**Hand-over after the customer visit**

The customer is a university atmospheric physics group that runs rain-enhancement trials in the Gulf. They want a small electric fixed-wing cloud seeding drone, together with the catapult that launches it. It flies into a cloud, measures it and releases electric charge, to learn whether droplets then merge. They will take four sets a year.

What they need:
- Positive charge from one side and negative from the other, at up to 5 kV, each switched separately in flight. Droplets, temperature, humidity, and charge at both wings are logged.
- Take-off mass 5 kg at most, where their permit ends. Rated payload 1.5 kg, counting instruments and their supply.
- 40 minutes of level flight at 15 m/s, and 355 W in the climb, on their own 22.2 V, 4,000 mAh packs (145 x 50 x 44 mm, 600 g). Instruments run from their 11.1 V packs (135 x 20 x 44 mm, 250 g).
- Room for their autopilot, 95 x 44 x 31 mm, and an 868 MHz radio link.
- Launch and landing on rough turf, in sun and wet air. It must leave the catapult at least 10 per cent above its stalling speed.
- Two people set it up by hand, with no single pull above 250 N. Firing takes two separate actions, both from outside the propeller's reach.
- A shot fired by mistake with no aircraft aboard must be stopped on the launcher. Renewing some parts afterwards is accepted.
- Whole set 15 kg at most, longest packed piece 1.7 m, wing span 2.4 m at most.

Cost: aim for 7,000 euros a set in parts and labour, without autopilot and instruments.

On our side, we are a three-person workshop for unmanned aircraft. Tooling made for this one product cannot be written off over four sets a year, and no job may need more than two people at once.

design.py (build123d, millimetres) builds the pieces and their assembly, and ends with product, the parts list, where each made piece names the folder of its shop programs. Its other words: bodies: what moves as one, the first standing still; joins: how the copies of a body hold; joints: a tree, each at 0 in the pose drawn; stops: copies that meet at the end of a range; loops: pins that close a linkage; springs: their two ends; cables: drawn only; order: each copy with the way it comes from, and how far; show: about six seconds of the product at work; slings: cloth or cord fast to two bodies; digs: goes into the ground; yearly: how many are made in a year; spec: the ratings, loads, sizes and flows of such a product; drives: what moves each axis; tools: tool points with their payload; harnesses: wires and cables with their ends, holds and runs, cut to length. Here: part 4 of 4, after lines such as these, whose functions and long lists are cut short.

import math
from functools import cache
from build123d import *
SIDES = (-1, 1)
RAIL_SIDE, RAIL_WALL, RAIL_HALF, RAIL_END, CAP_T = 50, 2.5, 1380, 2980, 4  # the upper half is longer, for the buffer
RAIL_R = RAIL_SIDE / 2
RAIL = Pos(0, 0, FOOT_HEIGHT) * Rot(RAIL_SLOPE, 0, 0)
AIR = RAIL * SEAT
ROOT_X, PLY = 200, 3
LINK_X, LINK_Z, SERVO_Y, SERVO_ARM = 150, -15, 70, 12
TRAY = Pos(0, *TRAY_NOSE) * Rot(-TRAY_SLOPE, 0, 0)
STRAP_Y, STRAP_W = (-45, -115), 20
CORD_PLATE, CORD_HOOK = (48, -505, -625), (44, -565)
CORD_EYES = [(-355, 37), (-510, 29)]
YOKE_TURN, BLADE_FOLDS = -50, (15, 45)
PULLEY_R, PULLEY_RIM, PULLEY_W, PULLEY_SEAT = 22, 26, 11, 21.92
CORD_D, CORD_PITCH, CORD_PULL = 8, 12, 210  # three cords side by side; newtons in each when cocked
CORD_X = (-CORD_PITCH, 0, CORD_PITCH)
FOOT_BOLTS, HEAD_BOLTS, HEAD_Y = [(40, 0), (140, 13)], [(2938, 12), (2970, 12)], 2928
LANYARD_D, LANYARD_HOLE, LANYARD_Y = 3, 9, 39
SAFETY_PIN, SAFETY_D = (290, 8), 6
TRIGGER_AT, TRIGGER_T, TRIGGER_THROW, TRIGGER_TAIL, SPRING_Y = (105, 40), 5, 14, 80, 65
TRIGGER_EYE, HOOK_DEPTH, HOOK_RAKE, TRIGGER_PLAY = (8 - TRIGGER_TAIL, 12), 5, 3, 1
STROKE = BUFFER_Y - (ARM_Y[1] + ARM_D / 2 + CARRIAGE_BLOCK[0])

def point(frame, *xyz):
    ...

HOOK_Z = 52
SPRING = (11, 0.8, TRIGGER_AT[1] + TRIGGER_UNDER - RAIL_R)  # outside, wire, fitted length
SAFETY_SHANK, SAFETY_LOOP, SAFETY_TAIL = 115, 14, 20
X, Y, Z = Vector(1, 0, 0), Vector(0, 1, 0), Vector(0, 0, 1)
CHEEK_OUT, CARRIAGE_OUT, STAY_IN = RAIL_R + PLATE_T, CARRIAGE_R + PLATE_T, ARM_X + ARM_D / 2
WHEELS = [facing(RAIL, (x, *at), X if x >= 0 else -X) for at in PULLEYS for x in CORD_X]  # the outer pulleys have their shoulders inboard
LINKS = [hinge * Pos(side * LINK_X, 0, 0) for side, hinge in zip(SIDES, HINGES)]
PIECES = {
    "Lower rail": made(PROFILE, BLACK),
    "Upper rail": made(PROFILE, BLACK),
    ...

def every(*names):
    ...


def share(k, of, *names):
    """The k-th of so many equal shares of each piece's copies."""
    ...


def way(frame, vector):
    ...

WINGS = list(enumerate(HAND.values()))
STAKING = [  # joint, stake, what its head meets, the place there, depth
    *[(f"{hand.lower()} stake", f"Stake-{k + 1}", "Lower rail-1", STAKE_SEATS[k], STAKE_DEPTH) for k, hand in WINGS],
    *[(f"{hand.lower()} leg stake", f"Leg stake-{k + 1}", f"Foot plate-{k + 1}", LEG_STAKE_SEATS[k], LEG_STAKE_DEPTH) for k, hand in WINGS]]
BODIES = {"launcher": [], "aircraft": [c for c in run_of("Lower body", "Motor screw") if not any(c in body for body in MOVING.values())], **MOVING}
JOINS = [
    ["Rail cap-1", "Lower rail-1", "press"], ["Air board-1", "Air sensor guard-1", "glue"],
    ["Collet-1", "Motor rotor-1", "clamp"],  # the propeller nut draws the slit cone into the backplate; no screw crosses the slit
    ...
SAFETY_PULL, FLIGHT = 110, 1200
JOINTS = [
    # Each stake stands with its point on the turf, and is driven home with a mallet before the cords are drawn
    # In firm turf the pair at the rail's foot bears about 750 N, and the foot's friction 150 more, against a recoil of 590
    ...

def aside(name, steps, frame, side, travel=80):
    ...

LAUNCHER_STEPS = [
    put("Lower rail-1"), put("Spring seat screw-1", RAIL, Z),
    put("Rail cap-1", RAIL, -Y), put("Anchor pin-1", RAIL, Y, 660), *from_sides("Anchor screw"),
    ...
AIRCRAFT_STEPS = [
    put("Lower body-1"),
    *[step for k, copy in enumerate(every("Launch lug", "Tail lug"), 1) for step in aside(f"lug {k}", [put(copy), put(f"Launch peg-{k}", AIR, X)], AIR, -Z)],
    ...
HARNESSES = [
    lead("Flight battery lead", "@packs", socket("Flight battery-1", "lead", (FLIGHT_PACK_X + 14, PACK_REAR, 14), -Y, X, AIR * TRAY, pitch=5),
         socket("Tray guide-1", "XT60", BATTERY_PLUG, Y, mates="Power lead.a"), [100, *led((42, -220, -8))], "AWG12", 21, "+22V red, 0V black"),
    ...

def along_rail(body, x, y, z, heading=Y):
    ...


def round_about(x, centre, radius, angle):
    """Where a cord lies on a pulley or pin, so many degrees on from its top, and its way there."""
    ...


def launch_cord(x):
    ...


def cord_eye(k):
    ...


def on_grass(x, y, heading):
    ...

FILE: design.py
# The firing lanyard runs from the trigger's eye down into the rail, round the rear cheek bolt and out through the cap, to well behind the propeller.
# A second one draws the safety pin from 2 m beyond the wing tip
LANYARDS = [{"d": LANYARD_D, "finish": "#3c4428 fabric", "through": spots} for spots in (
    [*[along_rail("trigger", x, TRIGGER_AT[0] + TRIGGER_EYE[0] + y, TRIGGER_AT[1] + TRIGGER_EYE[1] + z, heading) for x, y, z, heading in ((-5, 0, 0, X), (2, 0, 0, X), (5, 0, -4, -Z), (4.2, 4, -18, -Z))],
     along_rail("launcher", 2, LANYARD_Y, RAIL_R - 1, -Z), *[round_about(0, FOOT_BOLTS[0], 3 + LANYARD_D / 2, angle) for angle in (90, 180)],
     along_rail("launcher", 0, -CAP_T, -3, -Y), on_grass(-40, -190, -Y), on_grass(5, -700, -Y), on_grass(0, -1500, -Y)],
    [along_rail("safety pin", -SAFETY_TAIL - CARRIAGE_OUT - SAFETY_LOOP, SAFETY_PIN[0], SAFETY_PIN[1] - SAFETY_LOOP, -X), on_grass(-220, 280, -X), on_grass(-1100, 280, -X), on_grass(-3100, 280, -X)])]


def hatch_cord(side, eye):
    start, end = Vector(side * (ROOT_X - PLY / 2), *eye), Vector(side * (CORD_HOOK[0] + 3), CORD_HOOK[1], HOOK_Z + 1)
    return {"d": 3, "finish": "#5a5550 rubber", "through": [["aircraft", point(AIR, *at), way(AIR, (end - start).normalized())] for at in (start, end)]}


PULLEY_TURNS = math.degrees(STROKE / PULLEY_R)

product = {
    "name": "Charge-emitting cloud seeding drone on its catapult",
    "yearly": 4,
    "pieces": {name: piece if "bought" in piece else {"folder": name.lower().replace(" ", "_"), **piece} for name, piece in PIECES.items()},
    "bodies": BODIES,
    "joins": JOINS,
    "joints": JOINTS,
    "stops": [{"joint": "launch", "at": 0, "between": ["Lock spacer-1", "Foot cheek-1"]},
              {"joint": "launch", "at": STROKE, "between": ["Carriage block-2", "Striker-1"]},  # the buffer then gives, by up to 450 in an empty shot
              *[{"joint": name, "at": -depth, "between": [stake, host]} for name, stake, host, _, depth in STAKING],
              {"joint": "trigger", "at": 0, "between": ["Trigger-1", "Lock outer ring-1"]},
              {"joint": "trigger", "at": TRIGGER_THROW, "between": ["Trigger-1", "Lower rail-1"]},
              {"joint": "flight", "at": 0, "between": ["Launch peg-1", "Cradle stay-1"]},
              *[{"joint": f"blade {k + 1}", "at": end - fold, "between": [f"Blade-{k + 1}", "Stop plate-1"]} for k, fold in enumerate(BLADE_FOLDS) for end in (0, 90)]],
    "loops": [{"between": [f"{hand} pushrod", f"{hand} elevon"], "at": point(link, 0, 0, LINK_Z), "axis": way(link, X)} for link, hand in zip(LINKS, ("left", "right"))],
    "springs": [{"copy": "Trigger spring-1", "from": ["launcher", point(RAIL, 0, SPRING_Y, RAIL_R)], "to": ["trigger", point(RAIL, 0, SPRING_Y, RAIL_R + SPRING[2])]}],
    "slings": [[f"Inner tape-{k + 1}", "aircraft", f"{hand.lower()} elevon"] for k, hand in WINGS],
    # 550 rpm/V is 0.0174 N m/A: 0.28 N m at 16 A, 0.7 at 40 A
    "drives": [{"joint": "propeller", "by": every("Motor stator", "Motor rotor"), "rated": 0.28, "peak": 0.7, "speed": 57000},
               *[{"joint": f"{hand.lower()} servo", "by": share(k, 2, "Servo case", "Servo output"), "rated": 0.2, "peak": 0.5, "speed": 400} for k, hand in WINGS]],
    # The airframe's rated payload. The instruments and their pack are 0.65 kg of it; in block foam the take-off limit leaves none of the rest
    "tools": [{"on": "Battery tray-1", "at": point(AIR * TRAY, 0, STRAP_Y[1], PLY), "payload_kg": 1.5}],
    "cables": [*map(launch_cord, CORD_X), *map(cord_eye, range(len(CORD_X))), *LANYARDS, *[hatch_cord(side, eye) for side in SIDES for eye in CORD_EYES]],
    "harnesses": HARNESSES,
    "digs": every("Stake", "Leg stake"),
    "order": LAUNCHER_STEPS + aside("aircraft", AIRCRAFT_STEPS, RAIL, Y, FLIGHT),
    "show": [{"move": {name: -depth for name, *_, depth in STAKING}, "seconds": 0.4},
             {"move": {"left servo": 38, "right servo": -38, "safety pin": SAFETY_PULL}, "seconds": 0.7},
             {"move": {"left servo": -38, "right servo": 38}, "seconds": 0.7},
             {"move": {"left servo": -15, "right servo": -15, "trigger": TRIGGER_THROW}, "seconds": 0.5},
             {"move": {"launch": STROKE, "blade 1": 90 - BLADE_FOLDS[0], "blade 2": 90 - BLADE_FOLDS[1],
                       **{f"pulley {k + 1}": PULLEY_TURNS for k in range(len(WHEELS))}}, "seconds": 1.4, "steady": True},
             {"move": {"flight": 650, "trigger": 0}, "seconds": 0.5, "steady": True},
             {"move": {"flight": 850, "propeller": 540, "blade 1": -BLADE_FOLDS[0], "blade 2": -BLADE_FOLDS[1]}, "seconds": 0.6, "steady": True},
             {"move": {"flight": FLIGHT, "propeller": 3600, "left servo": 25, "right servo": -25}, "seconds": 1.8, "steady": True}],
    # In block foam the aircraft comes to just under its greatest take-off mass of 5000 g
    # Endurance: 40 minutes in level flight at 15 m/s, which takes about 115 W of the flight pack's 89 Wh. The 355 W are drawn only in the climb
    "spec": {"grams": 13500, "size": [2120, None, None], "volts": 22.2, "watts": 355, "run_hours": 0.67,
             "loads": [{"on": "Bollard-1", "newtons": len(CORD_X) * CORD_PULL, "way": way(RAIL, Y)},
                       {"on": "Buffer stop-1", "newtons": 6000, "way": way(RAIL, Y)},  # the peak of an empty shot
                       *[{"on": copy, "newtons": 235, "way": way(RAIL, -Y)} for copy in every("Cradle stay")]]},
}
